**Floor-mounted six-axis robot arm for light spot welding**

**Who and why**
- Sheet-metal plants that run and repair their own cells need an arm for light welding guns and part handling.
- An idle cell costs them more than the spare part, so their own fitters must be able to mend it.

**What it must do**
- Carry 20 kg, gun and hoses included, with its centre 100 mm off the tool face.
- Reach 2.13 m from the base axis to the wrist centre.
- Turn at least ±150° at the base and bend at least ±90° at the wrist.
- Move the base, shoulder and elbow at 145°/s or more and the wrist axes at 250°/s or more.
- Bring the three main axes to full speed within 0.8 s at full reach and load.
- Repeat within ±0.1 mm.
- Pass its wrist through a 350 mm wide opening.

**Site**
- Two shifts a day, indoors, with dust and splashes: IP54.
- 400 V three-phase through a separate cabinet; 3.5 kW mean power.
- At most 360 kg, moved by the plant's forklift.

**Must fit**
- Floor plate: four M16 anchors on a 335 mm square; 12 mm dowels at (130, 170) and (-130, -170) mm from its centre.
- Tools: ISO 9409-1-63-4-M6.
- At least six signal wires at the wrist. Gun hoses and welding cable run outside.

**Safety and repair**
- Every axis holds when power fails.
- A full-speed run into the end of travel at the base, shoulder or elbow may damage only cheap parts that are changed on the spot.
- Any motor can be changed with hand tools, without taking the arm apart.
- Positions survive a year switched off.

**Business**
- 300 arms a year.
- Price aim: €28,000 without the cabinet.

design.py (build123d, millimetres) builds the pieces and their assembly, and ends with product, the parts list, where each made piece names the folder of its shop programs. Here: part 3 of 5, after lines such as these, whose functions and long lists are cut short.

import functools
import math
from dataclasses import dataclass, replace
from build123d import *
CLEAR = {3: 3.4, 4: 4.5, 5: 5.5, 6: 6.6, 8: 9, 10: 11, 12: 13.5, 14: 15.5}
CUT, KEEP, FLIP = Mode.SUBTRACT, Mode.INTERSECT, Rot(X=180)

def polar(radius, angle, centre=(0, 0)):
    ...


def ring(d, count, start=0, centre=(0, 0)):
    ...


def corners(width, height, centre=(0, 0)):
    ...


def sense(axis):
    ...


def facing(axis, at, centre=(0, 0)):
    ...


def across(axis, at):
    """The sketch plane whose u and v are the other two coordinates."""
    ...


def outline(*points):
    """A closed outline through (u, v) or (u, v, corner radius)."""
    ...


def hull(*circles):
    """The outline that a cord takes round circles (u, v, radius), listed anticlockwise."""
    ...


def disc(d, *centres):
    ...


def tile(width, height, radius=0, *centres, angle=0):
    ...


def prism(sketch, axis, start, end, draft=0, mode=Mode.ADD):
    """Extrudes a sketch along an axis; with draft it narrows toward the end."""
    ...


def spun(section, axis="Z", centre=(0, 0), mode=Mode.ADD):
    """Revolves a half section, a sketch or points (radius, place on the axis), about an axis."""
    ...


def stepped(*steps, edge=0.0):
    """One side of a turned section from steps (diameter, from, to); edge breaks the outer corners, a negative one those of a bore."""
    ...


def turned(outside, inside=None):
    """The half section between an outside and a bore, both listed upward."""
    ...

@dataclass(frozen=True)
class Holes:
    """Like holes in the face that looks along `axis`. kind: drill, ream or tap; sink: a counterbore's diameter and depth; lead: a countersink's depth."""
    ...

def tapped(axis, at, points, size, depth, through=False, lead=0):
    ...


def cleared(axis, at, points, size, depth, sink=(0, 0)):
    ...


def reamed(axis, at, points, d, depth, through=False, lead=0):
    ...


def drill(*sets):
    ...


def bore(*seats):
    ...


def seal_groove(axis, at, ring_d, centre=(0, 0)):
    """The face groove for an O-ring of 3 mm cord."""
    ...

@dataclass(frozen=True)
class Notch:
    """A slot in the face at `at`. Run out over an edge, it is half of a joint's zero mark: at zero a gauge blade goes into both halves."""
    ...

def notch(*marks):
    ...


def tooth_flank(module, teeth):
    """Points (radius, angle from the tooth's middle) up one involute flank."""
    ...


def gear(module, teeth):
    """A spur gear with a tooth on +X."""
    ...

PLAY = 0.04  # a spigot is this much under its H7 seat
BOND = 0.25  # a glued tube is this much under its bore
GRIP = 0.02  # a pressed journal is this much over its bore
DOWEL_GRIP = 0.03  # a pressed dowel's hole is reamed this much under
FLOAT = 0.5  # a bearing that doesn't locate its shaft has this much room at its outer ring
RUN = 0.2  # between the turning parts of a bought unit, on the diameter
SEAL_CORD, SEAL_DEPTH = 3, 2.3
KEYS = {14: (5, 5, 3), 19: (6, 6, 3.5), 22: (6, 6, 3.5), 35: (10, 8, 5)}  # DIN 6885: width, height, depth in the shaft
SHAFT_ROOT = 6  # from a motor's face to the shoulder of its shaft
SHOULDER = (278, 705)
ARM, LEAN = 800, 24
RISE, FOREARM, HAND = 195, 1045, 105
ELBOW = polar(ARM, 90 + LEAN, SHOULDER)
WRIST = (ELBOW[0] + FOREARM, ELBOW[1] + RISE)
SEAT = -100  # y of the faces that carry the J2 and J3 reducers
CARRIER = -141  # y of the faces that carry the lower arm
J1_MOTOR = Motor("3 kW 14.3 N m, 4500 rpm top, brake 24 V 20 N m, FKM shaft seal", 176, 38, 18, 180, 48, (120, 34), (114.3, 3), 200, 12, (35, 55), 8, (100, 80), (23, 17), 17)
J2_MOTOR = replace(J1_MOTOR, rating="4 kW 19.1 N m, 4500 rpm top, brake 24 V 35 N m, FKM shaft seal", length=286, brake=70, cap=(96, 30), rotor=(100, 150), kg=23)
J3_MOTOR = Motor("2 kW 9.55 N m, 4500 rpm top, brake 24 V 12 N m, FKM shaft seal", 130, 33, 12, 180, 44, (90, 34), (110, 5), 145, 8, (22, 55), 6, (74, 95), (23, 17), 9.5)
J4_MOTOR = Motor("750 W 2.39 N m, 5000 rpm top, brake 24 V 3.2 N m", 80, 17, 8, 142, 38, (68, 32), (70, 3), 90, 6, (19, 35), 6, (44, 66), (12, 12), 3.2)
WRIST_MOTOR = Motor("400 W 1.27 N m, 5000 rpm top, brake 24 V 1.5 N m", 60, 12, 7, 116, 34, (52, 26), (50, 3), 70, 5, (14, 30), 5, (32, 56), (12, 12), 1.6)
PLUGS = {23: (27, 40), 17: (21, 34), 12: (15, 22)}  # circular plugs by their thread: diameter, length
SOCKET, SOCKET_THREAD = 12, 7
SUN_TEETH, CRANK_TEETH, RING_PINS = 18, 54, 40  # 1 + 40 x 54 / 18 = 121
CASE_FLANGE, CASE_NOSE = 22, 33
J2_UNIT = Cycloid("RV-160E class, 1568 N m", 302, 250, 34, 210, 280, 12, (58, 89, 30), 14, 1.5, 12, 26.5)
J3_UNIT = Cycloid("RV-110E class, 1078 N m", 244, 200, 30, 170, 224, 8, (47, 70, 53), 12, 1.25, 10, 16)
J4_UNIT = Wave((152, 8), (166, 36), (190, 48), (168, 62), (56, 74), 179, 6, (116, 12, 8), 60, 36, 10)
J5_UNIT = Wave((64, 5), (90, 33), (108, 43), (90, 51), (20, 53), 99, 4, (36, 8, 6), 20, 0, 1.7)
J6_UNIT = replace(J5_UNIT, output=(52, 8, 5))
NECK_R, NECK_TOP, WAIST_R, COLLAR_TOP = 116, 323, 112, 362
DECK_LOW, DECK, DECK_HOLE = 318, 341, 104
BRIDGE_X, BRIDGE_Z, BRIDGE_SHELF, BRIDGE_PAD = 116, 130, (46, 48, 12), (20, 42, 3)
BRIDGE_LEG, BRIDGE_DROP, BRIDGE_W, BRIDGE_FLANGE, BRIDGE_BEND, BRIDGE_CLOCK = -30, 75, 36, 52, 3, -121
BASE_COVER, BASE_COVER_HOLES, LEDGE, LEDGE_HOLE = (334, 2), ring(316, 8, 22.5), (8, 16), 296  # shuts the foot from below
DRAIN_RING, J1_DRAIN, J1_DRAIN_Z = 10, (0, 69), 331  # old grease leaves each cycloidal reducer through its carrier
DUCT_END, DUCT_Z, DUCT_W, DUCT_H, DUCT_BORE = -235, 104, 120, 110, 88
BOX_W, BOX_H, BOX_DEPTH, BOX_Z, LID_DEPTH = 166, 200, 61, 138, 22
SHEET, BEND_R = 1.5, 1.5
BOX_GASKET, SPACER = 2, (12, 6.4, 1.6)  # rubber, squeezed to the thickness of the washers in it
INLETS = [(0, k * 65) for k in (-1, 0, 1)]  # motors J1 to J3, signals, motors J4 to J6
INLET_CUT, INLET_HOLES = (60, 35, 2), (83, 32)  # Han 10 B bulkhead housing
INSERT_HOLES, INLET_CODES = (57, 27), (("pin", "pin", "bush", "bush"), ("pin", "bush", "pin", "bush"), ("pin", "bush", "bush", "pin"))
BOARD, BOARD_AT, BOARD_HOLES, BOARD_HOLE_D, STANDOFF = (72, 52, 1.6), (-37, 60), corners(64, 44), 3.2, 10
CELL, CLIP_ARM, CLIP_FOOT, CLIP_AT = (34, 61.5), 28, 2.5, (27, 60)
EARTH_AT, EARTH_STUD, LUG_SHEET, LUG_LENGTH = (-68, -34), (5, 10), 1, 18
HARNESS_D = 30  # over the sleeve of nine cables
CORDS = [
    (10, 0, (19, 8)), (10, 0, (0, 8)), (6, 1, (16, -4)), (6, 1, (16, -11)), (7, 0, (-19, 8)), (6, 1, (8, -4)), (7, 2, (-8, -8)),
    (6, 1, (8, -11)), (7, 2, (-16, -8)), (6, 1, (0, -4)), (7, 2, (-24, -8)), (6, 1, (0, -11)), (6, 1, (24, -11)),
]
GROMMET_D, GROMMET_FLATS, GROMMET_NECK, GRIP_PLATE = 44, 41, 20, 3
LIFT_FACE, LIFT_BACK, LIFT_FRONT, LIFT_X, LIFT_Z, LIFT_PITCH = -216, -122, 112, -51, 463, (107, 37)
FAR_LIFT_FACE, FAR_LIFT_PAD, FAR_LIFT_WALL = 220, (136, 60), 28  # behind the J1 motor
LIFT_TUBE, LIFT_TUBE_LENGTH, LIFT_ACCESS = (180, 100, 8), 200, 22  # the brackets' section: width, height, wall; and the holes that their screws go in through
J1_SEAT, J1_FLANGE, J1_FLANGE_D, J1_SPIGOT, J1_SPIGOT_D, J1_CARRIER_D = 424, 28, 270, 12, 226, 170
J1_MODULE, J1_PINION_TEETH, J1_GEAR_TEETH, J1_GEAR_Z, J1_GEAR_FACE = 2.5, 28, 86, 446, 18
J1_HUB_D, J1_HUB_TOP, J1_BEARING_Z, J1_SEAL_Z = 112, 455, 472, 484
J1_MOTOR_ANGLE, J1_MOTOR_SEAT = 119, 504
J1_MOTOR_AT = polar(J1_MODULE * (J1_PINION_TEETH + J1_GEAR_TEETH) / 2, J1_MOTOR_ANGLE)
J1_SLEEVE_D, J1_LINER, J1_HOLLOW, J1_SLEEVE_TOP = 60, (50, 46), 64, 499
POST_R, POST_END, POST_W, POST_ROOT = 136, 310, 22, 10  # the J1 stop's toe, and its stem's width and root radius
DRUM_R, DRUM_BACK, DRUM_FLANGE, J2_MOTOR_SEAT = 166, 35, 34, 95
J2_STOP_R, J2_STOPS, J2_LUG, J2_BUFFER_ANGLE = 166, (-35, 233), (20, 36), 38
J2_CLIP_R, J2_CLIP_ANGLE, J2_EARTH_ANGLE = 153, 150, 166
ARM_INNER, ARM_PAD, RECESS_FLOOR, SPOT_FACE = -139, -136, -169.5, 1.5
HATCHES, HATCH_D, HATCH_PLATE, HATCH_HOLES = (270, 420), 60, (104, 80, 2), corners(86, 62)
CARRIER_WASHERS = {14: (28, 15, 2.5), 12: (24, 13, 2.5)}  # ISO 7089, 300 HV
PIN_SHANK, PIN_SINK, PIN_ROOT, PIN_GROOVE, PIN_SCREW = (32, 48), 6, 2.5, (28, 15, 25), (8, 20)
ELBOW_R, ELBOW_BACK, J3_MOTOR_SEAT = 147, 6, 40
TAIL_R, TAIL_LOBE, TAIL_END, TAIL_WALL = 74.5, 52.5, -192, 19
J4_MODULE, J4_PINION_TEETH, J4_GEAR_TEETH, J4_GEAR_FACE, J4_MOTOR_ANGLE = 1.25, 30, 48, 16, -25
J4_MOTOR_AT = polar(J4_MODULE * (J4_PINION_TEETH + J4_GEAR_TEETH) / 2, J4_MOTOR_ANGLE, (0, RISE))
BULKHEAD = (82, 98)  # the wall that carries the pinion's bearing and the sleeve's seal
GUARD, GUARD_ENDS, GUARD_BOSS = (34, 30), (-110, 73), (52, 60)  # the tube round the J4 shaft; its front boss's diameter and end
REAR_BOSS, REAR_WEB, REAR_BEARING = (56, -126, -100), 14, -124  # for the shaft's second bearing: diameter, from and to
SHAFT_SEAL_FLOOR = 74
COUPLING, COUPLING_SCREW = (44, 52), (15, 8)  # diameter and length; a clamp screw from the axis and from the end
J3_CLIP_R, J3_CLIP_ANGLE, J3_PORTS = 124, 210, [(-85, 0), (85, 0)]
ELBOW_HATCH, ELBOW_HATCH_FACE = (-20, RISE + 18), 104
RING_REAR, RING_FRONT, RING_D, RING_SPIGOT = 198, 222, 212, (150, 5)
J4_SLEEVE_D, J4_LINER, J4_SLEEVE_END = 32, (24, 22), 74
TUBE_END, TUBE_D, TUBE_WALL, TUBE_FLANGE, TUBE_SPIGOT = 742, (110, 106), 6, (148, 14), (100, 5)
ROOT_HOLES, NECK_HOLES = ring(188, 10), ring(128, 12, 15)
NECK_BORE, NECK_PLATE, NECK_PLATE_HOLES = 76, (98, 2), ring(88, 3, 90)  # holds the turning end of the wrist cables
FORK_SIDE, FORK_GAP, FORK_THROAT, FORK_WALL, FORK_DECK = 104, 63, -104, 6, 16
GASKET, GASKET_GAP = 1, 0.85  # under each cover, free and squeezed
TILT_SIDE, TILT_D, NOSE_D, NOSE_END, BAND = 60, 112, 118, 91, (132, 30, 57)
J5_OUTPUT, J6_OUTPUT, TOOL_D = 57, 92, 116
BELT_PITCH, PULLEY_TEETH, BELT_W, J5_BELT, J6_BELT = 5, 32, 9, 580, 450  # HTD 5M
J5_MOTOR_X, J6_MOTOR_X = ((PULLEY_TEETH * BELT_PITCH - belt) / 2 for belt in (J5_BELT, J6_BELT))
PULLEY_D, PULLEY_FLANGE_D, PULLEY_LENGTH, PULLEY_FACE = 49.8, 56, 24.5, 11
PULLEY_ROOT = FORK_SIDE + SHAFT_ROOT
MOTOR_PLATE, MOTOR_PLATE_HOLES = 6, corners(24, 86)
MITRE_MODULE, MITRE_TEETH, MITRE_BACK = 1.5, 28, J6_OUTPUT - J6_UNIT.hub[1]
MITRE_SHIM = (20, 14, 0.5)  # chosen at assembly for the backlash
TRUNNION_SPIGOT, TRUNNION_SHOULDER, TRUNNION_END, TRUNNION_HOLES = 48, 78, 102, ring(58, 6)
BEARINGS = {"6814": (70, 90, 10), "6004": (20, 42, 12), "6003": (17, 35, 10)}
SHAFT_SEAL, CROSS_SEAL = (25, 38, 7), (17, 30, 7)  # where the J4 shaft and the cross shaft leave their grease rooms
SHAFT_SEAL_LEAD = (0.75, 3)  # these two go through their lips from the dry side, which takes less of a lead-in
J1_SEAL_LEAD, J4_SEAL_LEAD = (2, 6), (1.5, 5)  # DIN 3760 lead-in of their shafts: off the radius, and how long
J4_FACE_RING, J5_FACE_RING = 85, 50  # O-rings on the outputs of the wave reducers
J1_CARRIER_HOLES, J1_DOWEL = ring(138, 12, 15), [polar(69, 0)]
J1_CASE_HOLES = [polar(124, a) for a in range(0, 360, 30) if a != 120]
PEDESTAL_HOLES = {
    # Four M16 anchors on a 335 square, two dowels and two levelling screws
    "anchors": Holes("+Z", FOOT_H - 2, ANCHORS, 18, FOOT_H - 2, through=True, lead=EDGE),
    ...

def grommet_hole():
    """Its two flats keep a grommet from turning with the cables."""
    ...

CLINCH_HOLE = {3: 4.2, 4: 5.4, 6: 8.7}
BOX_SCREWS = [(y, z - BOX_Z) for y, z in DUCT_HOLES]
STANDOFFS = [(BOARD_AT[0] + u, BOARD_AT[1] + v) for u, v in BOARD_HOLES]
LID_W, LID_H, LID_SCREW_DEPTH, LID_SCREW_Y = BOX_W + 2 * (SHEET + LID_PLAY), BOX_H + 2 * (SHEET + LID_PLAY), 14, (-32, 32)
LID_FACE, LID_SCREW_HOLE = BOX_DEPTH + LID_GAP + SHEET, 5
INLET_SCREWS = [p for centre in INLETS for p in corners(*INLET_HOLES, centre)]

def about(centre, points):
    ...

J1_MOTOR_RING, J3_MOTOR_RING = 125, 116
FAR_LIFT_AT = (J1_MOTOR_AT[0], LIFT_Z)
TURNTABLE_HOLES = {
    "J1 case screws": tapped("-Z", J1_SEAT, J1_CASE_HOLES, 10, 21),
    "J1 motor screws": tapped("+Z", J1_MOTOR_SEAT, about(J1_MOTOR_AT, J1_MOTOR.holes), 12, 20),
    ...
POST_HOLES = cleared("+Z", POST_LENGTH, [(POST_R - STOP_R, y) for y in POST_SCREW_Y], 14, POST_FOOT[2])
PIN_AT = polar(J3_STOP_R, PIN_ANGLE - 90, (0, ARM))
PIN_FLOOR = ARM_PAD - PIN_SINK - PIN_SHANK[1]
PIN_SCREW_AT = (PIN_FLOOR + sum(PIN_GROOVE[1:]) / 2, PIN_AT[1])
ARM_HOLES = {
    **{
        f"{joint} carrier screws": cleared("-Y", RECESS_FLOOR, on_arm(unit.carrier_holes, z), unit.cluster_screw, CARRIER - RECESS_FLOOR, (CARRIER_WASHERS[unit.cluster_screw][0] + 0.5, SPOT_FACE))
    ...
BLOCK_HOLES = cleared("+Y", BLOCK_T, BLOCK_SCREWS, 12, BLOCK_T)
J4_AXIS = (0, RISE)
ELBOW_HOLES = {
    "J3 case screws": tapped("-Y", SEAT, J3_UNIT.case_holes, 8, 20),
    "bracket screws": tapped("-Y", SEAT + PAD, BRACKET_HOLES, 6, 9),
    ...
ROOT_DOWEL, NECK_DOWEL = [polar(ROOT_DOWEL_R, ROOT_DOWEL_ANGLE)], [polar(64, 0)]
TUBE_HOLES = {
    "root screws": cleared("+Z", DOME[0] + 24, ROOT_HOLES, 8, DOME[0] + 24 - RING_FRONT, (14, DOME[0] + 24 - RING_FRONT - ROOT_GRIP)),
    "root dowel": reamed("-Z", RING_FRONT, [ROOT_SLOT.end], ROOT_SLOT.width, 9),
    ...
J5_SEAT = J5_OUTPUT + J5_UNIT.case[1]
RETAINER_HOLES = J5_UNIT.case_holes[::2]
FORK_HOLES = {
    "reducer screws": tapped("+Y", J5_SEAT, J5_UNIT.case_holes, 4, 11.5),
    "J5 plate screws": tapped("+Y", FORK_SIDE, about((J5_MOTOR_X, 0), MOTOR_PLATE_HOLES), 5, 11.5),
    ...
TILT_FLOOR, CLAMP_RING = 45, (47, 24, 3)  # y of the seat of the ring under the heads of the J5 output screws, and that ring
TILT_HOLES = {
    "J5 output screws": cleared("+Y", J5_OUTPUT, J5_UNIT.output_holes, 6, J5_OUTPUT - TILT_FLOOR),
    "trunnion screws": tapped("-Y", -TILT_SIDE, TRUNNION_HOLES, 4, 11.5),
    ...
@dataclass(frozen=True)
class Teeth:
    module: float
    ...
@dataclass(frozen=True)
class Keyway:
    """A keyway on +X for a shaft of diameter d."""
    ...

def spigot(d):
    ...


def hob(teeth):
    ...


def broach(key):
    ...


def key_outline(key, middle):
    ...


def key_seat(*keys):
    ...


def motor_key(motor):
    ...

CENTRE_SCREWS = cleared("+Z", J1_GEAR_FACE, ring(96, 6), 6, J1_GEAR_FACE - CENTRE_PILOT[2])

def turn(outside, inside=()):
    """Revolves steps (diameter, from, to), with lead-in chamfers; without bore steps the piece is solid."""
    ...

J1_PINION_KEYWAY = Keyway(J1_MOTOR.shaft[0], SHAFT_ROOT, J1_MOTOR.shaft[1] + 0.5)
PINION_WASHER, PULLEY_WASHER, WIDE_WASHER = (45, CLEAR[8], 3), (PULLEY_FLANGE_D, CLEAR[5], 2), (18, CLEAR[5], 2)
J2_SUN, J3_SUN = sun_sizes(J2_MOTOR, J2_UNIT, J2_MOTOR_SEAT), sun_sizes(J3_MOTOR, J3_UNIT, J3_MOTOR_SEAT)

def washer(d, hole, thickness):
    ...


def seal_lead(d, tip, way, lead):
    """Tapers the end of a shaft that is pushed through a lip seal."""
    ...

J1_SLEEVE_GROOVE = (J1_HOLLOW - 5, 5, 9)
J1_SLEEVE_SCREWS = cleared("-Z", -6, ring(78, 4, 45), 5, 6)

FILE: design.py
J4_GEAR = Teeth(J4_MODULE, J4_GEAR_TEETH, 0, J4_GEAR_FACE)
J4_GEAR_X, J4_GEAR_SPIGOT = RING_REAR - J4_UNIT.hub[1] - J4_GEAR_FACE, 40
J4_GEAR_OUTSIDE = [(J4_GEAR.tip_d, 0, J4_GEAR_FACE), (J4_GEAR_SPIGOT - PLAY, J4_GEAR_FACE, J4_GEAR_FACE + 3)]
J4_GEAR_INSIDE = [(J4_SLEEVE_D + 2, 0, J4_GEAR_FACE + 3)]
J4_GEAR_SCREWS = cleared("-Z", 0, ring(47, 6), 3, J4_GEAR_FACE)


def make_j4_gear():
    with BuildPart() as wheel:
        turn(J4_GEAR_OUTSIDE, J4_GEAR_INSIDE)
        hob(J4_GEAR)
        drill(J4_GEAR_SCREWS)
    return wheel.part


J4_PINION = Teeth(J4_MODULE, J4_PINION_TEETH, J4_GEAR_X - BULKHEAD[1] - 2, J4_GEAR_X - BULKHEAD[1] + J4_GEAR_FACE + 1)
J4_PINION_KEYWAY = Keyway(14, 0, J4_PINION.end)
J4_PINION_OUTSIDE, J4_PINION_INSIDE = [(26, 0, J4_PINION.start), (J4_PINION.tip_d, J4_PINION.start, J4_PINION.end)], [(14, 0, J4_PINION.end)]


def make_j4_pinion():
    with BuildPart() as pinion:
        turn(J4_PINION_OUTSIDE, J4_PINION_INSIDE)
        hob(J4_PINION)
        broach(J4_PINION_KEYWAY)
    return pinion.part


J4_REACH = BULKHEAD[1] - TAIL_END  # from the motor's face to the pinion
J4_JOURNAL = (BEARINGS["6004"][0] + GRIP / 2, J4_REACH - BEARINGS["6004"][2], J4_REACH - 0.5)
COUPLING_Z = motor_key(J4_MOTOR).start
J4_REAR_JOURNAL = (J4_JOURNAL[0], REAR_BEARING - TAIL_END, REAR_BEARING - TAIL_END + BEARINGS["6004"][2])
J4_STUB = (J4_MOTOR.shaft[0] - PLAY / 2, J4_MOTOR.shaft[1] + 2, J4_REAR_JOURNAL[1])
J4_LAND = (SHAFT_SEAL[0], SHAFT_SEAL_FLOOR - TAIL_END - 6, J4_JOURNAL[1])  # hardened and ground
J4_SHAFT_OUTSIDE = [J4_STUB, J4_REAR_JOURNAL, (26, J4_REAR_JOURNAL[2], J4_LAND[1]), J4_LAND, J4_JOURNAL, (14 - PLAY / 2, J4_JOURNAL[2], J4_REACH + J4_PINION.end - 0.5)]
J4_STUB_KEY, J4_SHAFT_KEY = Keyway(J4_MOTOR.shaft[0], J4_STUB[1] + 3, J4_STUB[1] + 23), Keyway(14, J4_REACH + 5, J4_REACH + 21)
J4_SHAFT_TIP = tapped("+Z", J4_SHAFT_OUTSIDE[-1][2], [(0, 0)], 5, 11)


def make_j4_shaft():
    with BuildPart() as shaft:
        turn(J4_SHAFT_OUTSIDE)
        seal_lead(J4_LAND[0], J4_LAND[2], 1, SHAFT_SEAL_LEAD)
        key_seat(J4_STUB_KEY, J4_SHAFT_KEY)
        drill(J4_SHAFT_TIP)
    return shaft.part


def make_shaft_guard():
    """Stands between the J4 shaft and the wrist cables."""
    return washer(*GUARD, GUARD_ENDS[1] - GUARD_ENDS[0])


RING_FACE, RING_WEB = RING_FRONT - RING_REAR, 15
RING_OUTSIDE = [(J4_UNIT.recess - PLAY, -3, 0), (RING_D, 0, RING_FACE), (spigot(RING_SPIGOT[0]), RING_FACE, RING_FACE + RING_SPIGOT[1])]
RING_GLAND = (J4_SLEEVE_D + 5, RING_WEB - 4, RING_WEB)  # for the O-ring round the sleeve
RING_INSIDE = [(J4_SLEEVE_D, -3, RING_GLAND[1]), RING_GLAND, (134, RING_WEB, RING_FACE + RING_SPIGOT[1])]
RING_GROOVE, RING_ZERO = seal_groove("-Z", 0, J4_FACE_RING), Notch("-Z", 0, 8, (RING_D / 2 - 3, 0), (RING_D / 2 + 4, 0))
J4_SLEEVE_SCREWS = cleared("+Z", 4, ring(47, 3), 4, 4)
RING_HOLES = {
    "output screws": cleared("+Z", RING_WEB, J4_UNIT.output_holes, 8, RING_WEB),
    "root screws": tapped("+Z", RING_FACE, ROOT_HOLES, 8, 16.5),
    "root dowel": reamed("+Z", RING_FACE, ROOT_DOWEL, 6 - DOWEL_GRIP, 9),
    "sleeve screws": tapped("+Z", RING_WEB, J4_SLEEVE_SCREWS.points, 4, 9.5),
}


def make_j4_ring():
    with BuildPart() as ring_:
        turn(RING_OUTSIDE, RING_INSIDE)
        bore(RING_GROOVE)
        drill(*RING_HOLES.values())
        notch(RING_ZERO)
    return ring_.part


J4_SLEEVE_X = RING_REAR + RING_WEB
J4_SLEEVE_OUTSIDE = [(J4_SLEEVE_D - PLAY, J4_SLEEVE_END - J4_SLEEVE_X, 0), (56, 0, 4)]
J4_SLEEVE_INSIDE = [(J4_LINER[0] + BOND, J4_SLEEVE_END - J4_SLEEVE_X, 4)]
J4_LINER_ENDS = (J4_SLEEVE_END - 3, J4_SLEEVE_X + 7)


def make_j4_sleeve():
    with BuildPart() as sleeve:
        turn(J4_SLEEVE_OUTSIDE, J4_SLEEVE_INSIDE)
        seal_lead(*J4_SLEEVE_OUTSIDE[0][:2], -1, J4_SEAL_LEAD)
        drill(J4_SLEEVE_SCREWS)
    return sleeve.part


def make_j4_liner():
    return washer(*J4_LINER, J4_LINER_ENDS[1] - J4_LINER_ENDS[0])


# The trunnion, its shaft and the retainer have z = 0 at the wrist centre, and point to the near side.
CROSS_BEARINGS, CIRCLIP = (57, 87), (37, 1.6, 1.5)  # DIN 472 35: groove diameter, groove width, thickness
CROSS_SEAL_Z, SEAL_WEB = 47, (26, 54, 56)  # the seal's open face, and the web that backs it
CIRCLIP_Z = CROSS_BEARINGS[1] + BEARINGS["6003"][2]
TRUNNION_BEARING_END = TRUNNION_SHOULDER + BEARINGS["6814"][2]
TRUNNION_GROOVE = (TRUNNION_SPIGOT - 5, TILT_SIDE - 6, TILT_SIDE - 2)
TRUNNION_OUTSIDE = [
    (TRUNNION_SPIGOT - PLAY, CROSS_SEAL_Z, TRUNNION_GROOVE[1]),
    TRUNNION_GROOVE,
    (TRUNNION_SPIGOT - PLAY, TRUNNION_GROOVE[2], TILT_SIDE),
    (75, TILT_SIDE, TRUNNION_SHOULDER),
    (BEARINGS["6814"][0] + GRIP, TRUNNION_SHOULDER, TRUNNION_BEARING_END),
    (BEARINGS["6814"][0] - 0.5, TRUNNION_BEARING_END, TRUNNION_END),
]
TRUNNION_INSIDE = [(CROSS_SEAL[1], CROSS_SEAL_Z, SEAL_WEB[1]), SEAL_WEB, (31, SEAL_WEB[2], CROSS_BEARINGS[0]), (BEARINGS["6003"][1], CROSS_BEARINGS[0], TRUNNION_END)]
TRUNNION_SCREWS = cleared("+Z", TRUNNION_END, TRUNNION_HOLES, 4, TRUNNION_END - TILT_SIDE, (7.5, TRUNNION_END - TILT_SIDE - 20))


def make_trunnion():
    with BuildPart() as trunnion:
        turn(TRUNNION_OUTSIDE, TRUNNION_INSIDE)
        prism(disc(CIRCLIP[0]), "Z", CIRCLIP_Z, CIRCLIP_Z + CIRCLIP[1], mode=CUT)
        drill(TRUNNION_SCREWS)
    return trunnion.part


SHAFT_END = WRIST_MOTOR.shaft[1] - SHAFT_ROOT  # length of each 14 mm shaft end in the wrist
CROSS_LAND = (CROSS_SEAL[0] - PLAY, MITRE_BACK + MITRE_SHIM[2], SEAL_WEB[1])  # hardened and ground; the bearing slips over it

CROSS_OUTSIDE = [
    (14 - PLAY / 2, MITRE_BACK - SHAFT_END, CROSS_LAND[1]),
    CROSS_LAND,
    (BEARINGS["6003"][0] + GRIP / 2, CROSS_LAND[2], CROSS_BEARINGS[0] + BEARINGS["6003"][2]),
    (22, CROSS_BEARINGS[0] + BEARINGS["6003"][2], CROSS_BEARINGS[1]),
    (BEARINGS["6003"][0] + GRIP / 2, CROSS_BEARINGS[1], PULLEY_ROOT),
    (14 - PLAY / 2, PULLEY_ROOT, PULLEY_ROOT + SHAFT_END),
]
CROSS_KEYS = [Keyway(14, MITRE_BACK - 20, MITRE_BACK - 4), Keyway(14, PULLEY_ROOT + 4, PULLEY_ROOT + 20)]
CROSS_TIP = tapped("+Z", PULLEY_ROOT + SHAFT_END, [(0, 0)], 5, 11)


def make_cross_shaft():
    with BuildPart() as shaft:
        turn(CROSS_OUTSIDE)
        key_seat(*CROSS_KEYS)
        drill(CROSS_TIP)
    return shaft.part


RETAINER_OUTSIDE = [(BEARINGS["6814"][1] - 0.1, TRUNNION_BEARING_END + FLOAT, J5_SEAT), (J5_UNIT.flange[0], J5_SEAT, J5_SEAT + 6)]
RETAINER_INSIDE = [(80, TRUNNION_BEARING_END + FLOAT, J5_SEAT), (BEARINGS["6814"][0] + 1, J5_SEAT, J5_SEAT + 6)]
RETAINER_SCREWS = cleared("+Z", J5_SEAT + 6, RETAINER_HOLES, 4, 6)


def make_bearing_retainer():
    with BuildPart() as retainer:
        turn(RETAINER_OUTSIDE, RETAINER_INSIDE)
        drill(RETAINER_SCREWS)
    return retainer.part


PULLEY_RIM = PULLEY_LENGTH - PULLEY_FACE
PULLEY_OUTSIDE = [(26, 0, PULLEY_RIM - 2), (PULLEY_FLANGE_D, PULLEY_RIM - 2, PULLEY_RIM), (PULLEY_D, PULLEY_RIM, PULLEY_LENGTH)]
PULLEY_INSIDE, PULLEY_KEYWAY = [(14, 0, PULLEY_LENGTH)], Keyway(14, 0, PULLEY_LENGTH)
GROOVE_DEPTH, GROOVE_ROOT, GROOVE_FLARE, GROOVE_TIP = 2.2, 1.6, 6, 0.48  # HTD 5M (ISO 13050): depth, root radius, flank angle, tip radius
GROOVE_R = PULLEY_D / 2 - GROOVE_DEPTH + GROOVE_ROOT


def pulley_teeth():
    """The toothed rim, with a groove on +X."""
    groove = hull((0, 0, GROOVE_ROOT), (GROOVE_DEPTH, 0, GROOVE_ROOT + GROOVE_DEPTH * math.sin(math.radians(GROOVE_FLARE))))
    with BuildSketch() as rim:
        Circle(PULLEY_D / 2)
        with PolarLocations(GROOVE_R, PULLEY_TEETH):
            add(groove, mode=CUT)
        fillet(rim.vertices().filter_by(lambda v: math.hypot(v.X, v.Y) > PULLEY_D / 2 - 0.01), GROOVE_TIP)
    return rim.sketch


def make_pulley():
    gaps = disc(PULLEY_FLANGE_D) - pulley_teeth()
    with BuildPart() as pulley:
        turn(PULLEY_OUTSIDE, PULLEY_INSIDE)
        prism(gaps, "Z", PULLEY_RIM, PULLEY_LENGTH, mode=CUT)
        broach(PULLEY_KEYWAY)
    return pulley.part


MOTOR_PLATE_EARS = [(*p, 6) for p in WRIST_MOTOR.holes] + [(*p, 8) for p in MOTOR_PLATE_HOLES] + [(-25, 0, 7), (25, 0, 7)]
MOTOR_PLATE_TAPS, TENSION_TRAVEL = tapped("+Z", MOTOR_PLATE, WRIST_MOTOR.holes, 5, MOTOR_PLATE, True), 4


def motor_plate_outline():
    with BuildSketch() as plate:
        add(hull(*sorted(MOTOR_PLATE_EARS, key=lambda c: math.atan2(c[1], c[0]))))
        Circle(WRIST_MOTOR.pilot[0] / 2 + 0.15, mode=CUT)
        with Locations(*MOTOR_PLATE_HOLES):
            SlotCenterToCenter(TENSION_TRAVEL, CLEAR[5], mode=CUT)
    return plate.sketch


def make_motor_plate():
    with BuildPart() as plate:
        prism(motor_plate_outline(), "Z", 0, MOTOR_PLATE)
        drill(MOTOR_PLATE_TAPS)
    return plate.part


# ISO 9409-1-63-4-M6: 80 h8 outside, 40 H7 pilot, 6 H7 pin hole on top
TOOL_FACE = HAND - J6_OUTPUT
TOOL_OUTSIDE = [(J6_UNIT.recess - PLAY, -3, 0), (TOOL_D, 0, TOOL_FACE - 6), (80 - PLAY / 2, TOOL_FACE - 6, TOOL_FACE)]
TOOL_INSIDE = [(40, TOOL_FACE - 6, TOOL_FACE)]
TOOL_ZERO = Notch("-Z", 0, 4, (TOOL_D / 2 - 2, 0), (TOOL_D / 2 + 4, 0))
TOOL_HOLES = {
    "output screws": cleared("+Z", TOOL_FACE, J6_UNIT.output_holes, 5, TOOL_FACE, (9.5, 6)),
    "tool screws": tapped("+Z", TOOL_FACE, ring(63, 4, 45), 6, TOOL_FACE, True),
    "tool pin": reamed("+Z", TOOL_FACE, [polar(31.5, 90)], 6, TOOL_FACE, True),
}


def make_tool_flange():
    with BuildPart() as flange:
        turn(TOOL_OUTSIDE, TOOL_INSIDE)
        drill(*TOOL_HOLES.values())
        notch(TOOL_ZERO)
    return flange.part


# ---------------------------------------------------------------- bought units



def plain(outside, inside=()):
    spun(turned(stepped(*outside)))
    for d, start, end in inside:
        prism(disc(d), "Z", start, end, mode=CUT)


def eased(steps):
    """The room in which steps turn: wider by RUN, and clear of their shoulders."""
    shift = [0, *(RUN / 2 * (1 if a[0] > b[0] else -1) for a, b in zip(steps, steps[1:])), 0]
    return [(d + RUN, start + shift[k], end + shift[k + 1]) for k, (d, start, end) in enumerate(steps)]


def rotor_steps(motor):
    """Encoder disc, brake disc, magnets and journals, from the rear."""
    journal, front = motor.shaft[0] + 5, -motor.flange - 8
    brake, code = motor.brake / 2 - motor.length, -motor.length - motor.cap[1] / 2
    return [
        (motor.cap[0] * 0.6, code - 1, code + 1),
        (8, code + 1, -motor.length),
        (journal, -motor.length, brake - 3),
        (motor.frame * 0.66, brake - 3, brake + 3),
        (journal, brake + 3, front - motor.rotor[1]),
        (motor.rotor[0], front - motor.rotor[1], front),
        (journal, front, SHAFT_ROOT),
    ]


def motor_sockets(motor):
    """The mouths of the power and encoder sockets."""
    side, end = motor.frame / 2, -motor.length - motor.cap[1]
    if motor is WRIST_MOTOR:
        return [facing("-Z", end - SOCKET, (0, v)) for v in (13, -13)]
    if motor is J4_MOTOR:
        return [facing("-Y", -SOCKET, (side + 8, z)) for z in (-92, end + motor.cap[1] / 2)]
    return [facing("+X", side + SOCKET, (0, motor.brake / 2 - motor.length)), facing("+X", motor.cap[0] / 2 + SOCKET, (0, end + motor.cap[1] / 2))]


def motor_socket(motor, k):
    mouth = motor_sockets(motor)[k]
    add(mouth * spun(turned(stepped((motor.plugs[k], -SOCKET - 1, 0))), mode=Mode.PRIVATE))
    if motor is J4_MOTOR:
        prism(tile(18, 20, 3, (9, mouth.origin.Z)), "X", motor.cap[0] / 2 - 1, mouth.origin.X + 8)


def motor_section(motor):
    with BuildSketch() as section:
        Rectangle(motor.frame, motor.frame)
        with Locations(*corners(motor.frame, motor.frame)):
            RectangleRounded(2 * motor.notch, 2 * motor.notch, 0.7 * motor.notch, mode=CUT)
        fillet(section.vertices().filter_by(lambda v: max(abs(v.X), abs(v.Y)) > motor.frame / 2 - 0.01), motor.frame / 40)
    return section.sketch


def rotor_room(motor):
    spun(turned(stepped(*eased(rotor_steps(motor)))), mode=CUT)


@functools.cache
def motor_stator(motor):
    with BuildPart() as stator:
        prism(motor_section(motor), "Z", motor.brake - motor.length, -motor.flange)
        prism(tile(motor.frame, motor.frame, 0.12 * motor.frame), "Z", -motor.flange, 0)
        prism(disc(spigot(motor.pilot[0])), "Z", 0, motor.pilot[1])
        if motor is J4_MOTOR:
            motor_socket(motor, 0)
        rotor_room(motor)
        drill(cleared("+Z", 0, motor.holes, motor.screw, motor.flange))
    return stator.part


@functools.cache
def motor_brake(motor):
    with BuildPart() as brake:
        prism(motor_section(motor), "Z", -motor.length, motor.brake - motor.length - 1)
        prism(disc(motor.frame * 0.85), "Z", motor.brake - motor.length - 1, motor.brake - motor.length)
        if motor.frame > J4_MOTOR.frame:
            motor_socket(motor, 0)
        rotor_room(motor)
    return brake.part


@functools.cache
def motor_encoder(motor):
    side, length = motor.cap
    with BuildPart() as encoder:
        prism(tile(side, side, 0.3 * side), "Z", -motor.length - length, -motor.length)
        chamfer(encoder.faces().sort_by(Axis.Z)[0].edges(), side / 40)
        for k in (0, 1) if motor is WRIST_MOTOR else (1,):
            motor_socket(motor, k)
        rotor_room(motor)
    return encoder.part


def motor_tip(motor):
    return tapped("+Z", motor.shaft[1], [(0, 0)], motor.tip, 2.5 * motor.tip)


@functools.cache
def motor_rotor(motor):
    with BuildPart() as rotor:
        plain([*rotor_steps(motor), (motor.shaft[0] - PLAY / 2, SHAFT_ROOT, motor.shaft[1])])
        key_seat(motor_key(motor))
        drill(motor_tip(motor))
    return rotor.part


def seal_seat(d, z):
    """The groove for an O-ring in a reducer's spigot."""
    spun(outline((d / 2 - 2.5, z - 2), (d / 2 + 1, z - 2), (d / 2 + 1, z + 2), (d / 2 - 2.5, z + 2)), mode=CUT)


CLOCKING_HOLE = 10.2  # a carrier is centred by its spigot; the dowel only clocks it
J1_CARRIER = [(spigot(J1_CARRIER_D), DECK - J1_SEAT, -50), (150, -50, -15), (J1_CARRIER_D, -15, J1_SPIGOT + 2)]
J1_INPUT = [(100, -25, -12), (J1_HUB_D, -12, -4), (100, -4, J1_SPIGOT + 3), (J1_HUB_D - PLAY, J1_SPIGOT + 3, J1_HUB_TOP - J1_SEAT)]
J1_CASE_SCREWS = cleared("-Z", -J1_FLANGE, J1_CASE_HOLES, 10, J1_FLANGE, (17, 11))
J1_CARRIER_TAPS = [tapped("-Z", DECK - J1_SEAT, J1_CARRIER_HOLES, 12, 26), tapped("-Z", DECK - J1_SEAT, J1_SLEEVE_SCREWS.points, 5, 12)]
J1_INPUT_TAPS = tapped("+Z", J1_HUB_TOP - J1_SEAT, CENTRE_SCREWS.points, 6, 13)


def j1_case():
    with BuildPart() as case:
        gap = COLLAR_TOP + 4 - J1_SEAT
        plain([(200, gap - 17, gap), (228, gap, -J1_FLANGE), (J1_FLANGE_D, -J1_FLANGE, 0), (spigot(J1_SPIGOT_D), 0, J1_SPIGOT)], eased(J1_CARRIER))
        seal_seat(J1_SPIGOT_D, J1_SPIGOT / 2)
        drill(J1_CASE_SCREWS)
    return case.part


def j1_carrier():
    with BuildPart() as carrier:
        plain(J1_CARRIER, [(J1_HOLLOW, DECK - J1_SEAT, 0), (100 + RUN, -25 - RUN, 0), *eased(J1_INPUT)])
        drill(*J1_CARRIER_TAPS, Holes("-Z", DECK - J1_SEAT, J1_DOWEL, CLOCKING_HOLE, 14))
        drill(Holes("-Z", DECK - J1_SEAT, [J1_DRAIN], 7, 55), Holes("+Y", J1_CARRIER[1][0] / 2, [(J1_DRAIN[0], -33)], 6, 6))
    return carrier.part


def j1_input():
    with BuildPart() as hub:
        plain(J1_INPUT, [(J1_HOLLOW + 2, J1_INPUT[0][1], J1_INPUT[-1][2])])
        drill(J1_INPUT_TAPS)
    return hub.part


def carrier_steps(unit):
    return [(unit.gears_d, -unit.depth - 5, -unit.depth), (unit.carrier_d, -unit.depth, -18), (unit.carrier_d - 16, -18, 2), (spigot(unit.carrier_d), 2, SEAT - CARRIER)]


def crank_steps(unit):
    return [(20, unit.gears[1], -26), (30, -26, -6), (20, -6, 4)]


def carrier_taps(unit):
    return tapped("+Z", SEAT - CARRIER, unit.carrier_holes, unit.cluster_screw, 26)


def cycloid_case(unit):
    with BuildPart() as case:
        plain([(unit.carrier_d + 10, -unit.depth - 5, -unit.depth), (spigot(unit.body_d), -unit.depth, 0), (unit.flange_d, 0, CASE_FLANGE), (unit.body_d, CASE_FLANGE, CASE_NOSE)], eased(carrier_steps(unit)))
        seal_seat(unit.body_d, -10)
        drill(cleared("+Z", CASE_FLANGE, unit.case_holes, unit.screw, CASE_FLANGE))
    return case.part


def cycloid_carrier(unit):
    with BuildPart() as carrier:
        plain(carrier_steps(unit), [(34, -unit.depth - 5, -20)])
        for angle in unit.crank_angles:
            spun(turned(stepped(*eased([*crank_steps(unit), (1, 4, 4.2)]))), "Z", polar(unit.crank_r, angle), CUT)
        drill(carrier_taps(unit), Holes("+Z", SEAT - CARRIER, unit.dowel, CLOCKING_HOLE, 14))
        drill(Holes("+Z", SEAT - CARRIER, unit.drain, 7, SEAT - CARRIER, through=True))
    return carrier.part


def cycloid_crank(unit):
    with BuildPart() as crank:
        plain(crank_steps(unit))
        prism(gear(unit.module, CRANK_TEETH), "Z", *unit.gears)
    return crank.part


def wave_output_steps(unit):
    """Flexspline, crossed-roller ring and boss."""
    cup_d, boss = round(0.69 * unit.case[0]), unit.boss[0]
    return [(cup_d, 8 - unit.pilot[1], -24), (boss, -24, -18), (boss + 5, -18, -12), (boss - PLAY, -12, 0)]


def wave_input_steps(unit):
    """Hub, wave generator and its stub."""
    cup_d, end, _ = wave_output_steps(unit)[0]
    return [(unit.hub[0], -unit.hub[1], end - 1), (cup_d - 3 - RUN, end - 1, end + 12), (unit.hub[0], end + 12, -24 - RUN)]


def wave_taps(unit):
    return tapped("+Z", 0, unit.output_holes, unit.output[2], max(15, 2 * unit.output[2] + 2))


@functools.cache
def wave_case(unit):
    (case, a), (flange, b), (pilot, c) = unit.case, unit.flange, unit.pilot
    cup_d, end, _ = wave_output_steps(unit)[0]
    with BuildPart() as housing:
        rooms = [(unit.hub[0] + RUN, -c, end), (cup_d + RUN, end - 1 - RUN, end), *eased(wave_output_steps(unit))]
        plain([(spigot(pilot), -c, -b), (flange, -b, -a), (case - PLAY, -a, -unit.boss[1])], rooms)
        if unit is not J5_UNIT:
            seal_seat(pilot, unit.seal)
        drill(cleared("+Z", -a, unit.case_holes, unit.screw, b - a))
    return housing.part


def wave_output(unit):
    cup_d, end, web = wave_output_steps(unit)[0]
    with BuildPart() as output:
        plain(wave_output_steps(unit), [(cup_d - 3, end, web), (unit.recess, -4, 0)] + [(unit.hollow, web, 0)] * bool(unit.hollow))
        drill(wave_taps(unit))
    return output.part


WAVE_KEY = Keyway(14, -J5_UNIT.hub[1] - 20, -J5_UNIT.hub[1] - 4)
WAVE_TIP = tapped("-Z", -J5_UNIT.hub[1] - SHAFT_END, [(0, 0)], 5, 11)
J4_INPUT_TAPS = tapped("-Z", -J4_UNIT.hub[1], J4_GEAR_SCREWS.points, 3, 10)


def wave_input(unit):
    end = -unit.hub[1]
    with BuildPart() as generator:
        if unit.hollow:
            plain(wave_input_steps(unit), [(J4_GEAR_SPIGOT, end, end + 4), (unit.hollow, end, 0)])
            drill(J4_INPUT_TAPS)
        else:
            plain([(14 - PLAY / 2, end - SHAFT_END, end), *wave_input_steps(unit)])
            key_seat(WAVE_KEY)
            drill(WAVE_TIP)
    return generator.part


MITRE_HUB_R = 15
MITRE_TAP = tapped("-X", -MITRE_HUB_R, [(0, MITRE_BACK - 7)], 5, 9, True)


def mitre_gear():
    """A stock mitre gear: the apex at the origin, a tooth and the keyway on +X."""
    pitch, virtual = MITRE_MODULE * MITRE_TEETH / 2, MITRE_TEETH * math.sqrt(2)

    def heel(height, side=0.0):
        return Vector(pitch + height / math.sqrt(2), side, pitch - height / math.sqrt(2))

    flank = [polar(r, 180 / virtual - a, (-MITRE_MODULE * virtual / 2, 0)) for r, a in tooth_flank(MITRE_MODULE, virtual)]
    flank[-1] = tuple(1.4 * b - 0.4 * a for a, b in zip(*flank[-2:]))
    gap = [heel(h, t) for h, t in flank] + [heel(h, -t) for h, t in flank[::-1]]
    space = Solid.make_loft([Wire.make_polygon([p * k for p in gap]) for k in (0.62, 1.05)], ruled=True)
    tip, root, toe = heel(MITRE_MODULE), heel(-2.2 * MITRE_MODULE), 0.73
    with BuildPart() as wheel:
        rim = [(p.X, p.Z) for p in (root * toe, tip * toe, tip, root)]
        spun([(7, rim[0][1]), *rim, (MITRE_HUB_R, root.Z), (MITRE_HUB_R, MITRE_BACK), (7, MITRE_BACK)])
        add([Rot(Z=360 * (k + 0.5) / MITRE_TEETH) * space for k in range(MITRE_TEETH)], mode=CUT)
        broach(Keyway(14, 0, MITRE_BACK))
        drill(MITRE_TAP)
    return wheel.part


def belt(length):
    span = (length - PULLEY_TEETH * BELT_PITCH) / 2
    with BuildPart() as band:
        for r, mode in ((PULLEY_D / 2 + 1.8, Mode.ADD), (PULLEY_D / 2, CUT)):
            prism(hull((-span, 0, r), (0, 0, r)), "Z", 0, BELT_W, mode=mode)
    return band.part


CAP_HEADS = {3: (5.5, 2.5), 4: (7, 3), 5: (8.5, 4), 6: (10, 5), 8: (13, 6), 10: (16, 8), 12: (18, 10), 14: (21, 12)}
BUTTON_HEADS = {3: (5.7, 2), 4: (7.6, 2.5), 5: (9.5, 3), 8: (14, 5)}


@functools.cache
def screw(standard, size, length):
    """ISO 4762 cap, ISO 7380 button or ISO 4026 set screw."""
    r = size / 2
    head, key = {"ISO4762": CAP_HEADS, "ISO7380": BUTTON_HEADS}.get(standard, {size: (size, r)})[size]
    top = {"ISO4762": size, "ISO7380": 0.55 * size, "ISO4026": 0}[standard]
    crown = {"ISO4762": [(head / 2, 0), (head / 2, 0.9 * top), (head / 2 - 0.1 * size, top)], "ISO7380": [(head / 2, 0), (head / 2, 0.2 * top), (0.36 * head, 0.7 * top), (0.62 * key, top)]}
    with BuildPart() as fastener:
        spun([(0, -length), (r - 0.4, -length), (r, 0.4 - length), (r, 0), *crown.get(standard, []), (0, top)])
        with BuildSketch(Plane.XY.offset(top)):
            RegularPolygon(key / 2, 6, major_radius=False)
        extrude(amount=-(0.55 * top or 0.39 * size), mode=CUT)
    return fastener.part


def round_part(outside, inside=()):
    with BuildPart() as part:
        plain(outside, inside)
    return part.part


def dowel(d, length):
    with BuildPart() as pin:
        spun(turned(stepped((d, 0, length), edge=d / 10)))
    return pin.part


@functools.cache
def key(d, length):
    with BuildPart() as bar:
        prism(key_outline(Keyway(d, 0, length), 0), "X", 0, KEYS[d][1])
    return bar.part


def o_ring(bore_d):
    with BuildPart() as seal:
        Torus((bore_d + SEAL_CORD) / 2, SEAL_CORD / 2)
    return seal.part


@functools.cache
def bearing_ring(number, outer):
    bore_d, d, width = BEARINGS[number]
    race = bore_d + 0.32 * (d - bore_d)
    return washer(d, race + 0.6, width) if outer else washer(race, bore_d, width)


@functools.cache
def thin_ring(outer):
    bore_d, d, width = BEARINGS["6814"]
    inner = [(bore_d + 8, 0, 2.5), (d - 5, 2.5, width - 2.5), (bore_d + 8, width - 2.5, width)]
    return round_part([(d, 0, width)], eased(inner)) if outer else round_part(inner, [(bore_d, 0, width)])


def lip_seal(shaft, d, width):
    with BuildPart() as seal:
        r, rim = shaft / 2, d / 2
        spun([(r + 1, width), (rim, width), (rim, 0), (rim - 1.5, 0), (rim - 1.5, width - 1.5), (r + 2, width - 1.5), (r + 2, 1), (r + 0.5, 1), (r - 0.3, 2), (r + 1, 4)])
    return seal.part


def circlip():
    with BuildPart() as clip:
        add(washer(CIRCLIP[0], 30.4, CIRCLIP[2]))
        prism(tile(10, 5, 0, (17, 0)), "Z", 0, CIRCLIP[2], mode=CUT)
    return clip.part


def coupling():
    """Two keyed clamp hubs and the disc packs between them; their slits and screws are left out"""
    d, length = COUPLING
    with BuildPart() as hubs:
        plain([(d, 0, 20), (d - 4, 20, 23), (d, 23, length - 23), (d - 4, length - 23, length - 20), (d, length - 20, length)], [(J4_MOTOR.shaft[0], 0, length)])
        broach(Keyway(J4_MOTOR.shaft[0], 0, length))
    return hubs.part


def in_clip(d):
    return Pos(CLIP_ARM, 0, d / 2 + 3)


def p_clip(d):
    """DIN 3016: the screw hole at the origin, the loop along y."""
    middle = (CLIP_ARM, in_clip(d).position.Z)
    with BuildPart() as clip:
        prism(disc(d + 6, middle), "Y", -8, 8)
        prism(tile(CLIP_ARM + 12, 16, 3, (CLIP_ARM / 2 - 2, 0)), "Z", 0, CLIP_FOOT)
        prism(disc(d, middle), "Y", -8, 8, mode=CUT)
        prism(disc(CLEAR[6]), "Z", 0, 3, mode=CUT)
    return clip.part


def plug(thread):
    d, length = PLUGS[thread]
    nut, end = 0.45 * length - SOCKET_THREAD, length - SOCKET_THREAD
    return round_part([(d, -SOCKET_THREAD, nut), (d - 3, nut, end - 4), (d - 6, end - 4, end)], [(thread, -SOCKET_THREAD, 0)])


INLET_FLANGE, INLET_BACK, GUIDE_THREAD = 4, 18, (3, -5, 0)
INSERT_TAPS = tapped("+Z", 14, corners(*INSERT_HOLES), GUIDE_THREAD[0], 7)
# Contacts by their diameter. The 40 A contacts of a Han CD module crimp 1.5 to 6 mm2, the 16 A ones of a Han E Protected module 0.14 to 4 mm2
CD_MODULE = {4: [(-3, 9 * j) for j in (-1, 0, 1)], 2: [(3.5, 3 * j) for j in (-3, -1, 1, 3)]}
E_MODULE, MODULE_PITCH = {2.5: [(3 * k, 9 * j) for k in (-1, 1) for j in (-1, 0, 1)]}, 15
SIGNAL_CONTACTS = {2: [(6.5 * k, 4.5 * (j - 2.5)) for k in range(-3, 4) for j in range(6)]}


def inlet(*modules):
    """A Han 10 B bulkhead housing with its insert and two locking levers, standing open."""
    # The housing comes with a rubber gasket under its flange; here the two are one
    with BuildPart() as housing:
        prism(tile(93, 43, 5), "Z", 0, INLET_FLANGE)
        prism(tile(73, 43, 5), "Z", INLET_FLANGE, 29)
        prism(tile(66, 36, 3), "Z", 8, 29, mode=CUT)
        prism(tile(57, 32, 2), "Z", -INLET_BACK, 25)
        for k, contacts in enumerate(modules, -(len(modules) // 2)):
            for d, places in contacts.items():
                prism(disc(d, *about((k * MODULE_PITCH, 0), places)), "Z", 15, 25, mode=CUT)
        for end in (1, -1):
            prism(hull(*((end * u, v, r) for u, v, r in ((24, 19, 6), (52, 53, 5)))), "Y", -24.5, 24.5)
            prism(outline((end * 10, 29), (end * 36.6, 29), (end * 36.6, 10), (end * 48, 10), (end * 48, 62), (end * 10, 62)), "Y", -21.5, 21.5, mode=CUT)
            prism(tile(4, 20, 1.5, (end * 53, 48)), "Y", -24.5, 24.5)
        prism(tile(66, 36, 3), "Z", 25, 29, mode=CUT)
        prism(disc(10, *INSERT_TAPS.points), "Z", 8, INSERT_TAPS.at)
        prism(disc(7, *INSERT_TAPS.points), "Z", INSERT_TAPS.at, 25, mode=CUT)
        drill(INSERT_TAPS)
        prism(disc(CLEAR[4], *corners(*INLET_HOLES)), "Z", 0, INLET_FLANGE, mode=CUT)
    return housing.part


def guide_pin():
    return round_part([GUIDE_THREAD, (5.5, 0, 2), (3.5, 2, 14)])


def guide_bush():
    return round_part([GUIDE_THREAD, (5.5, 0, 11)], [(3.6, 2, 11)])


def clinch_nut(size):
    body, height = {4: (7.9, 2), 6: (11, 4)}[size]
    return round_part([(CLINCH_HOLE[size], -0.9, 0), (body, 0, height)], [(size, -0.9, height)])


def cable_lug():
    """DIN 46234: the ring at the origin, the barrel along +y."""
    with BuildPart() as lug:
        prism(hull((0, 0, EARTH_STUD[0]), (0, LUG_LENGTH - 6, 2)), "Z", 0, LUG_SHEET)
        prism(disc(6, (0, 3)), "Y", LUG_LENGTH - 7, LUG_LENGTH)
        prism(disc(EARTH_STUD[0] + 0.3), "Z", 0, LUG_SHEET, mode=CUT)
    return lug.part


def lock_nut():
    """ISO 7040 M5."""
    with BuildPart() as nut:
        with BuildSketch():
            RegularPolygon(4, 6, major_radius=False)
        extrude(amount=4.7)
        prism(disc(7.5), "Z", 4.7, 6.2)
        prism(disc(EARTH_STUD[0]), "Z", 0, 6.2, mode=CUT)
    return nut.part


def grommet(lanes, neck, plate):
    """Has a slit hole for each cable; a clamp band round its neck squeezes it tight on them."""
    lip, top = GROMMET_D + 10, plate + GROMMET_NECK
    with BuildPart() as rubber:
        prism(grommet_hole(), "Z", 0, plate)
        plain([(lip, -4, 0), (GROMMET_FLATS - 1, 0, plate), (lip, plate, plate + 4), (neck, plate + 4, top - 12), (neck + 2, top - 12, top - 3), (neck, top - 3, top)])
        for (d, *_), lane in zip(CORDS[-len(lanes) :], lanes):
            prism(disc(d, lane), "Z", -4, top, mode=CUT)
    return rubber.part


# ---------------------------------------------------------------- places

ON_BOX = Plane((DUCT_END - SPACER[2], 0, BOX_Z), x_dir=(0, -1, 0), z_dir=(-1, 0, 0)).location
ON_LID = ON_BOX * Pos(Z=LID_FACE)
ON_ARM = Pos(SHOULDER[0], 0, SHOULDER[1]) * Rot(Y=-LEAN)
ON_ELBOW = Pos(ELBOW[0], 0, ELBOW[1])
ON_TUBE = ON_ELBOW * facing("+X", 0, J4_AXIS).location
ON_WRIST = Pos(WRIST[0], 0, WRIST[1])
ON_TRUNNION = ON_WRIST * facing("-Y", 0).location
ON_HAND = ON_WRIST * facing("+X", 0).location

J1_REDUCER = Pos(Z=J1_SEAT)
J2_REDUCER = facing("-Y", SEAT, SHOULDER).location
J3_REDUCER = facing("-Y", SEAT, ELBOW).location
J4_REDUCER = ON_TUBE * Pos(Z=RING_REAR)
J5_REDUCER = ON_TRUNNION * Pos(Z=-J5_OUTPUT)
J6_REDUCER = ON_HAND * Pos(Z=J6_OUTPUT)

# Each motor, where its face lies, and the angle of its shaft, which sets its pinion in mesh
MOTORS = {
    1: (J1_MOTOR, facing("-Z", J1_MOTOR_SEAT, J1_MOTOR_AT).location, 180 / J1_PINION_TEETH - J1_MOTOR_ANGLE),
    2: (J2_MOTOR, facing("-Y", J2_MOTOR_SEAT, SHOULDER).location * Rot(Z=180), J2_UNIT.crank_angles[0]),
    3: (J3_MOTOR, facing("-Y", J3_MOTOR_SEAT, ELBOW).location * Rot(Z=180), J3_UNIT.crank_angles[0]),
    4: (J4_MOTOR, ON_ELBOW * facing("+X", TAIL_END, J4_MOTOR_AT).location * Rot(Z=90), J4_MOTOR_ANGLE - 90 + 180 / J4_PINION_TEETH),
    5: (WRIST_MOTOR, ON_WRIST * facing("+Y", FORK_SIDE, (J5_MOTOR_X, 0)).location, 0),
    6: (WRIST_MOTOR, ON_WRIST * facing("-Y", -FORK_SIDE, (J6_MOTOR_X, 0)).location, 0),
}
STATOR = {j: place for j, (_, place, _) in MOTORS.items()}
ROTOR = {j: place * Rot(Z=angle) for j, (_, place, angle) in MOTORS.items()}
MOUTHS = {j: [place * mouth.location for mouth in motor_sockets(motor)] for j, (motor, place, _) in MOTORS.items()}

CENTRE_GEAR = Pos(Z=J1_GEAR_Z) * Rot(Z=J1_MOTOR_ANGLE)
J4_WHEEL = ON_TUBE * Pos(Z=J4_GEAR_X) * Rot(Z=J4_MOTOR_ANGLE)
J4_BEARINGS = [ROTOR[4] * Pos(Z=journal[1]) for journal in (J4_JOURNAL, J4_REAR_JOURNAL)]
J4_SLEEVE = ON_TUBE * Pos(Z=J4_SLEEVE_X)
CROSS_SHAFT = ON_TRUNNION * Rot(Z=180 / MITRE_TEETH)
J6_INPUT = ON_HAND * Rot(Z=180)
ON_CLAMP_RING = ON_TRUNNION * Pos(Z=-TILT_FLOOR)
PULLEYS = [ROTOR[5] * Pos(Z=SHAFT_ROOT), J5_REDUCER * FLIP * Pos(Z=J5_UNIT.hub[1]), ROTOR[6] * Pos(Z=SHAFT_ROOT), CROSS_SHAFT * Pos(Z=PULLEY_ROOT)]
CHEEKS = [ON_WRIST * facing(way, sense(way) * FORK_SIDE).location for way in ("+Y", "-Y")]
COVERS = [cheek * Pos(Z=GASKET_GAP) for cheek in CHEEKS]
HATCH_PLACES = [ON_ARM * facing("+Y", ARM_PAD, (0, z)).location for z in HATCHES] + [ON_ELBOW * facing("+Y", ELBOW_HATCH_FACE, ELBOW_HATCH).location]
CLIPS = [
    ON_BOX * Pos(*CLIP_AT, SHEET),
    TURNTABLE_HOLES["clip screw"].places()[0] * Rot(Z=-J2_CLIP_ANGLE),
    ON_ELBOW * ELBOW_HOLES["clip screw"].places()[0] * Rot(Z=-J3_CLIP_ANGLE),
]
IN_CLIPS = [clip * in_clip(d) for clip, d in zip(CLIPS, (CELL[0], HARNESS_D, HARNESS_D))]
EARTH_LUG = ON_BOX * Pos(*EARTH_AT, SHEET)
BOND_LUGS = [TURNTABLE_HOLES["earth screw"].places()[0] * Rot(Z=160 - J2_CLIP_ANGLE), ON_ARM * ARM_HOLES["earth screw"].places()[0] * Rot(Z=170)]
BOX_ENDS = [ON_BOX * across("Y", y).location for y in (BOX_H / 2, SHEET - BOX_H / 2)]
ON_BRIDGE = facing("+Y", BRIDGE_LEG, (BRIDGE_X, BRIDGE_Z - BRIDGE_DROP)).location * Rot(Z=180)
BASE_GROMMET, ON_WAIST, ON_NECK = ON_BRIDGE * Rot(Z=BRIDGE_CLOCK), Pos(Z=J1_MOTOR_SEAT), ON_TUBE * Pos(Z=TUBE_END + TUBE_SPIGOT[1])
NECK_GROMMET = ON_NECK * Pos(Z=NECK_PLATE[1]) * FLIP
POST = Pos(-POST_R, 0, POST_END)
BLOCK = ON_ARM * Rot(Y=-J2_BUFFER_ANGLE) * Pos(0, ARM_PAD, J2_STOP_R)
PIN = ON_ARM * facing("+Y", PIN_FLOOR, PIN_AT).location
USER_SOCKET = ON_WRIST * FORK_HOLES["user socket"].places()[0]
LIFT_BRACKETS = [facing("-Y", LIFT_FACE, (LIFT_X, LIFT_Z)).location, facing("+Y", FAR_LIFT_FACE, FAR_LIFT_AT).location]

USER_SOCKET_DEPTH = 14
BELT_Z = SHAFT_ROOT + PULLEY_RIM + (PULLEY_FACE - BELT_W) / 2
O_RINGS = {
    "J1": J1_SPIGOT_D - 5, "Sleeve": J1_SLEEVE_GROOVE[0], "J2": J2_UNIT.body_d - 5, "J3": J3_UNIT.body_d - 5, "Motor": J1_MOTOR_RING, "J3 motor": J3_MOTOR_RING, "Drain": DRAIN_RING,
    "J4": J4_UNIT.pilot[0] - 5, "J4 output": J4_FACE_RING, "J4 sleeve": J4_SLEEVE_D, "J5 output": J5_FACE_RING, "Trunnion": TRUNNION_GROOVE[0], "J6": J6_UNIT.pilot[0] - 5,
}


def on(frame, places):
    return [frame * place for place in places]


def at(points, z, turn=Rot()):
    return [Pos(u, v, z) * turn for u, v in points]


def lid_sides(out):
    return [ON_BOX * facing(way, sense(way) * out, (y, LID_FACE - LID_SCREW_DEPTH)).location for way in ("+X", "-X") for y in LID_SCREW_Y]


def guides(kind):
    return [ON_LID * Pos(*centre) * place for centre, code in zip(INLETS, INLET_CODES) for place, each in zip(INSERT_TAPS.places(), code) if each == kind]


def cranks(unit):
    return [Pos(*polar(unit.crank_r, angle)) * Rot(Z=angle + 180 / CRANK_TEETH) for angle in unit.crank_angles]


def grease_ports(frame, casting):
    return [frame * place for name, holes in casting.items() if "grease" in name for place in holes.places()]


def squeezed(groove):
    """Where the O-ring lies in a face groove."""
    return facing(groove.axis, groove.floor + sense(groove.axis) * SEAL_CORD / 2, groove.centre).location


def keyed(frame, keyway):
    return frame * keyway.place * key(keyway.d, keyway.end - keyway.start)


CAP, BUTTON, GRUB = "ISO4762", "ISO7380", "ISO4026"
# All screws go in with medium thread lock, which seals them too. Those of the reducers are 12.9, tightened to the
# reducer maker's torques; in the aluminium arm they have hardened washers and take 40 kN (M14) and 30 kN (M12).
SCREWS = {  # standard, size, length, places
    "Box screw": (CAP, 6, 12, on(ON_BOX, at(BOX_SCREWS, SHEET))),
    "Board screw": (BUTTON, 3, 6, on(ON_BOX, at(STANDOFFS, STANDOFF + BOARD[2]))),
    "Inlet screw": (CAP, 4, 10, on(ON_LID, at(INLET_SCREWS, INLET_FLANGE))),
    "Lid screw": (BUTTON, 4, 8, lid_sides(LID_W / 2)),
    "Clip screw": (CAP, 6, 10, [clip * Pos(Z=CLIP_FOOT) for clip in CLIPS]),
    "Hatch screw with thread lock": (CAP, 5, 10, [place for hatch in HATCH_PLACES for place in on(hatch, at(HATCH_HOLES, HATCH_PLATE[2]))]),
    "Grease plug": (GRUB, 8, 8, [
        *grease_ports(Location(), TURNTABLE_HOLES), TURNTABLE_HOLES["pocket port"].backs()[0] * Pos(Z=-2), *grease_ports(ON_ELBOW, ELBOW_HOLES),
        *grease_ports(ON_WRIST, TILT_HOLES), *grease_ports(ON_ARM, ARM_HOLES), *grease_ports(Location(), PEDESTAL_HOLES),
    ]),
    "Access plug": (GRUB, 12, 10, on(ON_ELBOW, ELBOW_HOLES["coupling access"].places())),
    "Earth screw": (CAP, 5, 10, [lug * Pos(Z=LUG_SHEET) for lug in BOND_LUGS]),
    "Pedestal plate screw": (CAP, 6, 12, PEDESTAL_HOLES["bridge screws"].places(GRIP_PLATE)),
    "Base cover screw": (BUTTON, 5, 10, PEDESTAL_HOLES["cover screws"].places(BASE_COVER[1] + GASKET_GAP)),
    "Waist plate screw": (CAP, 5, 10, TURNTABLE_HOLES["waist plate screws"].places(GRIP_PLATE)),
    "Lift bracket screw": (CAP, 12, 25, TURNTABLE_HOLES["bracket screws"].places(LIFT_TUBE[2]) + TURNTABLE_HOLES["far bracket screws"].places(LIFT_TUBE[2])),
    "Neck plate screw": (BUTTON, 4, 10, on(ON_TUBE, TUBE_HOLES["plate screws"].places(NECK_PLATE[1]))),
    "Stop block screw": (CAP, 12, 35, on(BLOCK, BLOCK_HOLES.places())),
    "Stop pin screw": (GRUB, *PIN_SCREW, [ON_ARM * facing("-X", PIN_AT[0] - PIN_GROOVE[0] / 2 - PIN_SCREW[1], PIN_SCREW_AT).location]),
    "Post screw": (CAP, 14, 60, on(POST, POST_HOLES.backs())),
    "J1 carrier screw": (CAP, 12, 45, PEDESTAL_HOLES["carrier screws"].backs()),
    "J1 sleeve screw": (CAP, 5, 16, on(Pos(Z=DECK), J1_SLEEVE_SCREWS.places())),
    "J1 case screw": (CAP, 10, 35, on(J1_REDUCER, J1_CASE_SCREWS.places())),
    "Centre gear screw": (CAP, 6, 20, on(CENTRE_GEAR, CENTRE_SCREWS.places())),
    "J1 pinion screw with thread lock": (BUTTON, 8, 20, [ROTOR[1] * Pos(Z=J1_PINION_KEYWAY.end + PINION_WASHER[2])]),
    "J1 motor screw": (CAP, 12, 35, TURNTABLE_HOLES["J1 motor screws"].places(J1_MOTOR.flange)),
    "J2 case screw": (CAP, 12, 40, TURNTABLE_HOLES["J2 case screws"].places(CASE_FLANGE)),
    "J2 carrier screw": (CAP, 14, 50, on(ON_ARM, ARM_HOLES["J2 carrier screws"].places(CARRIER_WASHERS[14][2]))),
    "J2 pinion screw with thread lock": (CAP, 8, 120, [ROTOR[2] * Pos(Z=J2_SUN[0].end)]),
    "J2 motor screw": (CAP, 12, 35, TURNTABLE_HOLES["J2 motor screws"].places(J2_MOTOR.flange)),
    "J3 case screw": (CAP, 8, 40, on(ON_ELBOW, ELBOW_HOLES["J3 case screws"].places(CASE_FLANGE))),
    "J3 carrier screw": (CAP, 12, 50, on(ON_ARM, ARM_HOLES["J3 carrier screws"].places(CARRIER_WASHERS[12][2]))),
    "J3 pinion screw with thread lock": (CAP, 6, 60, [ROTOR[3] * Pos(Z=J3_SUN[0].end)]),
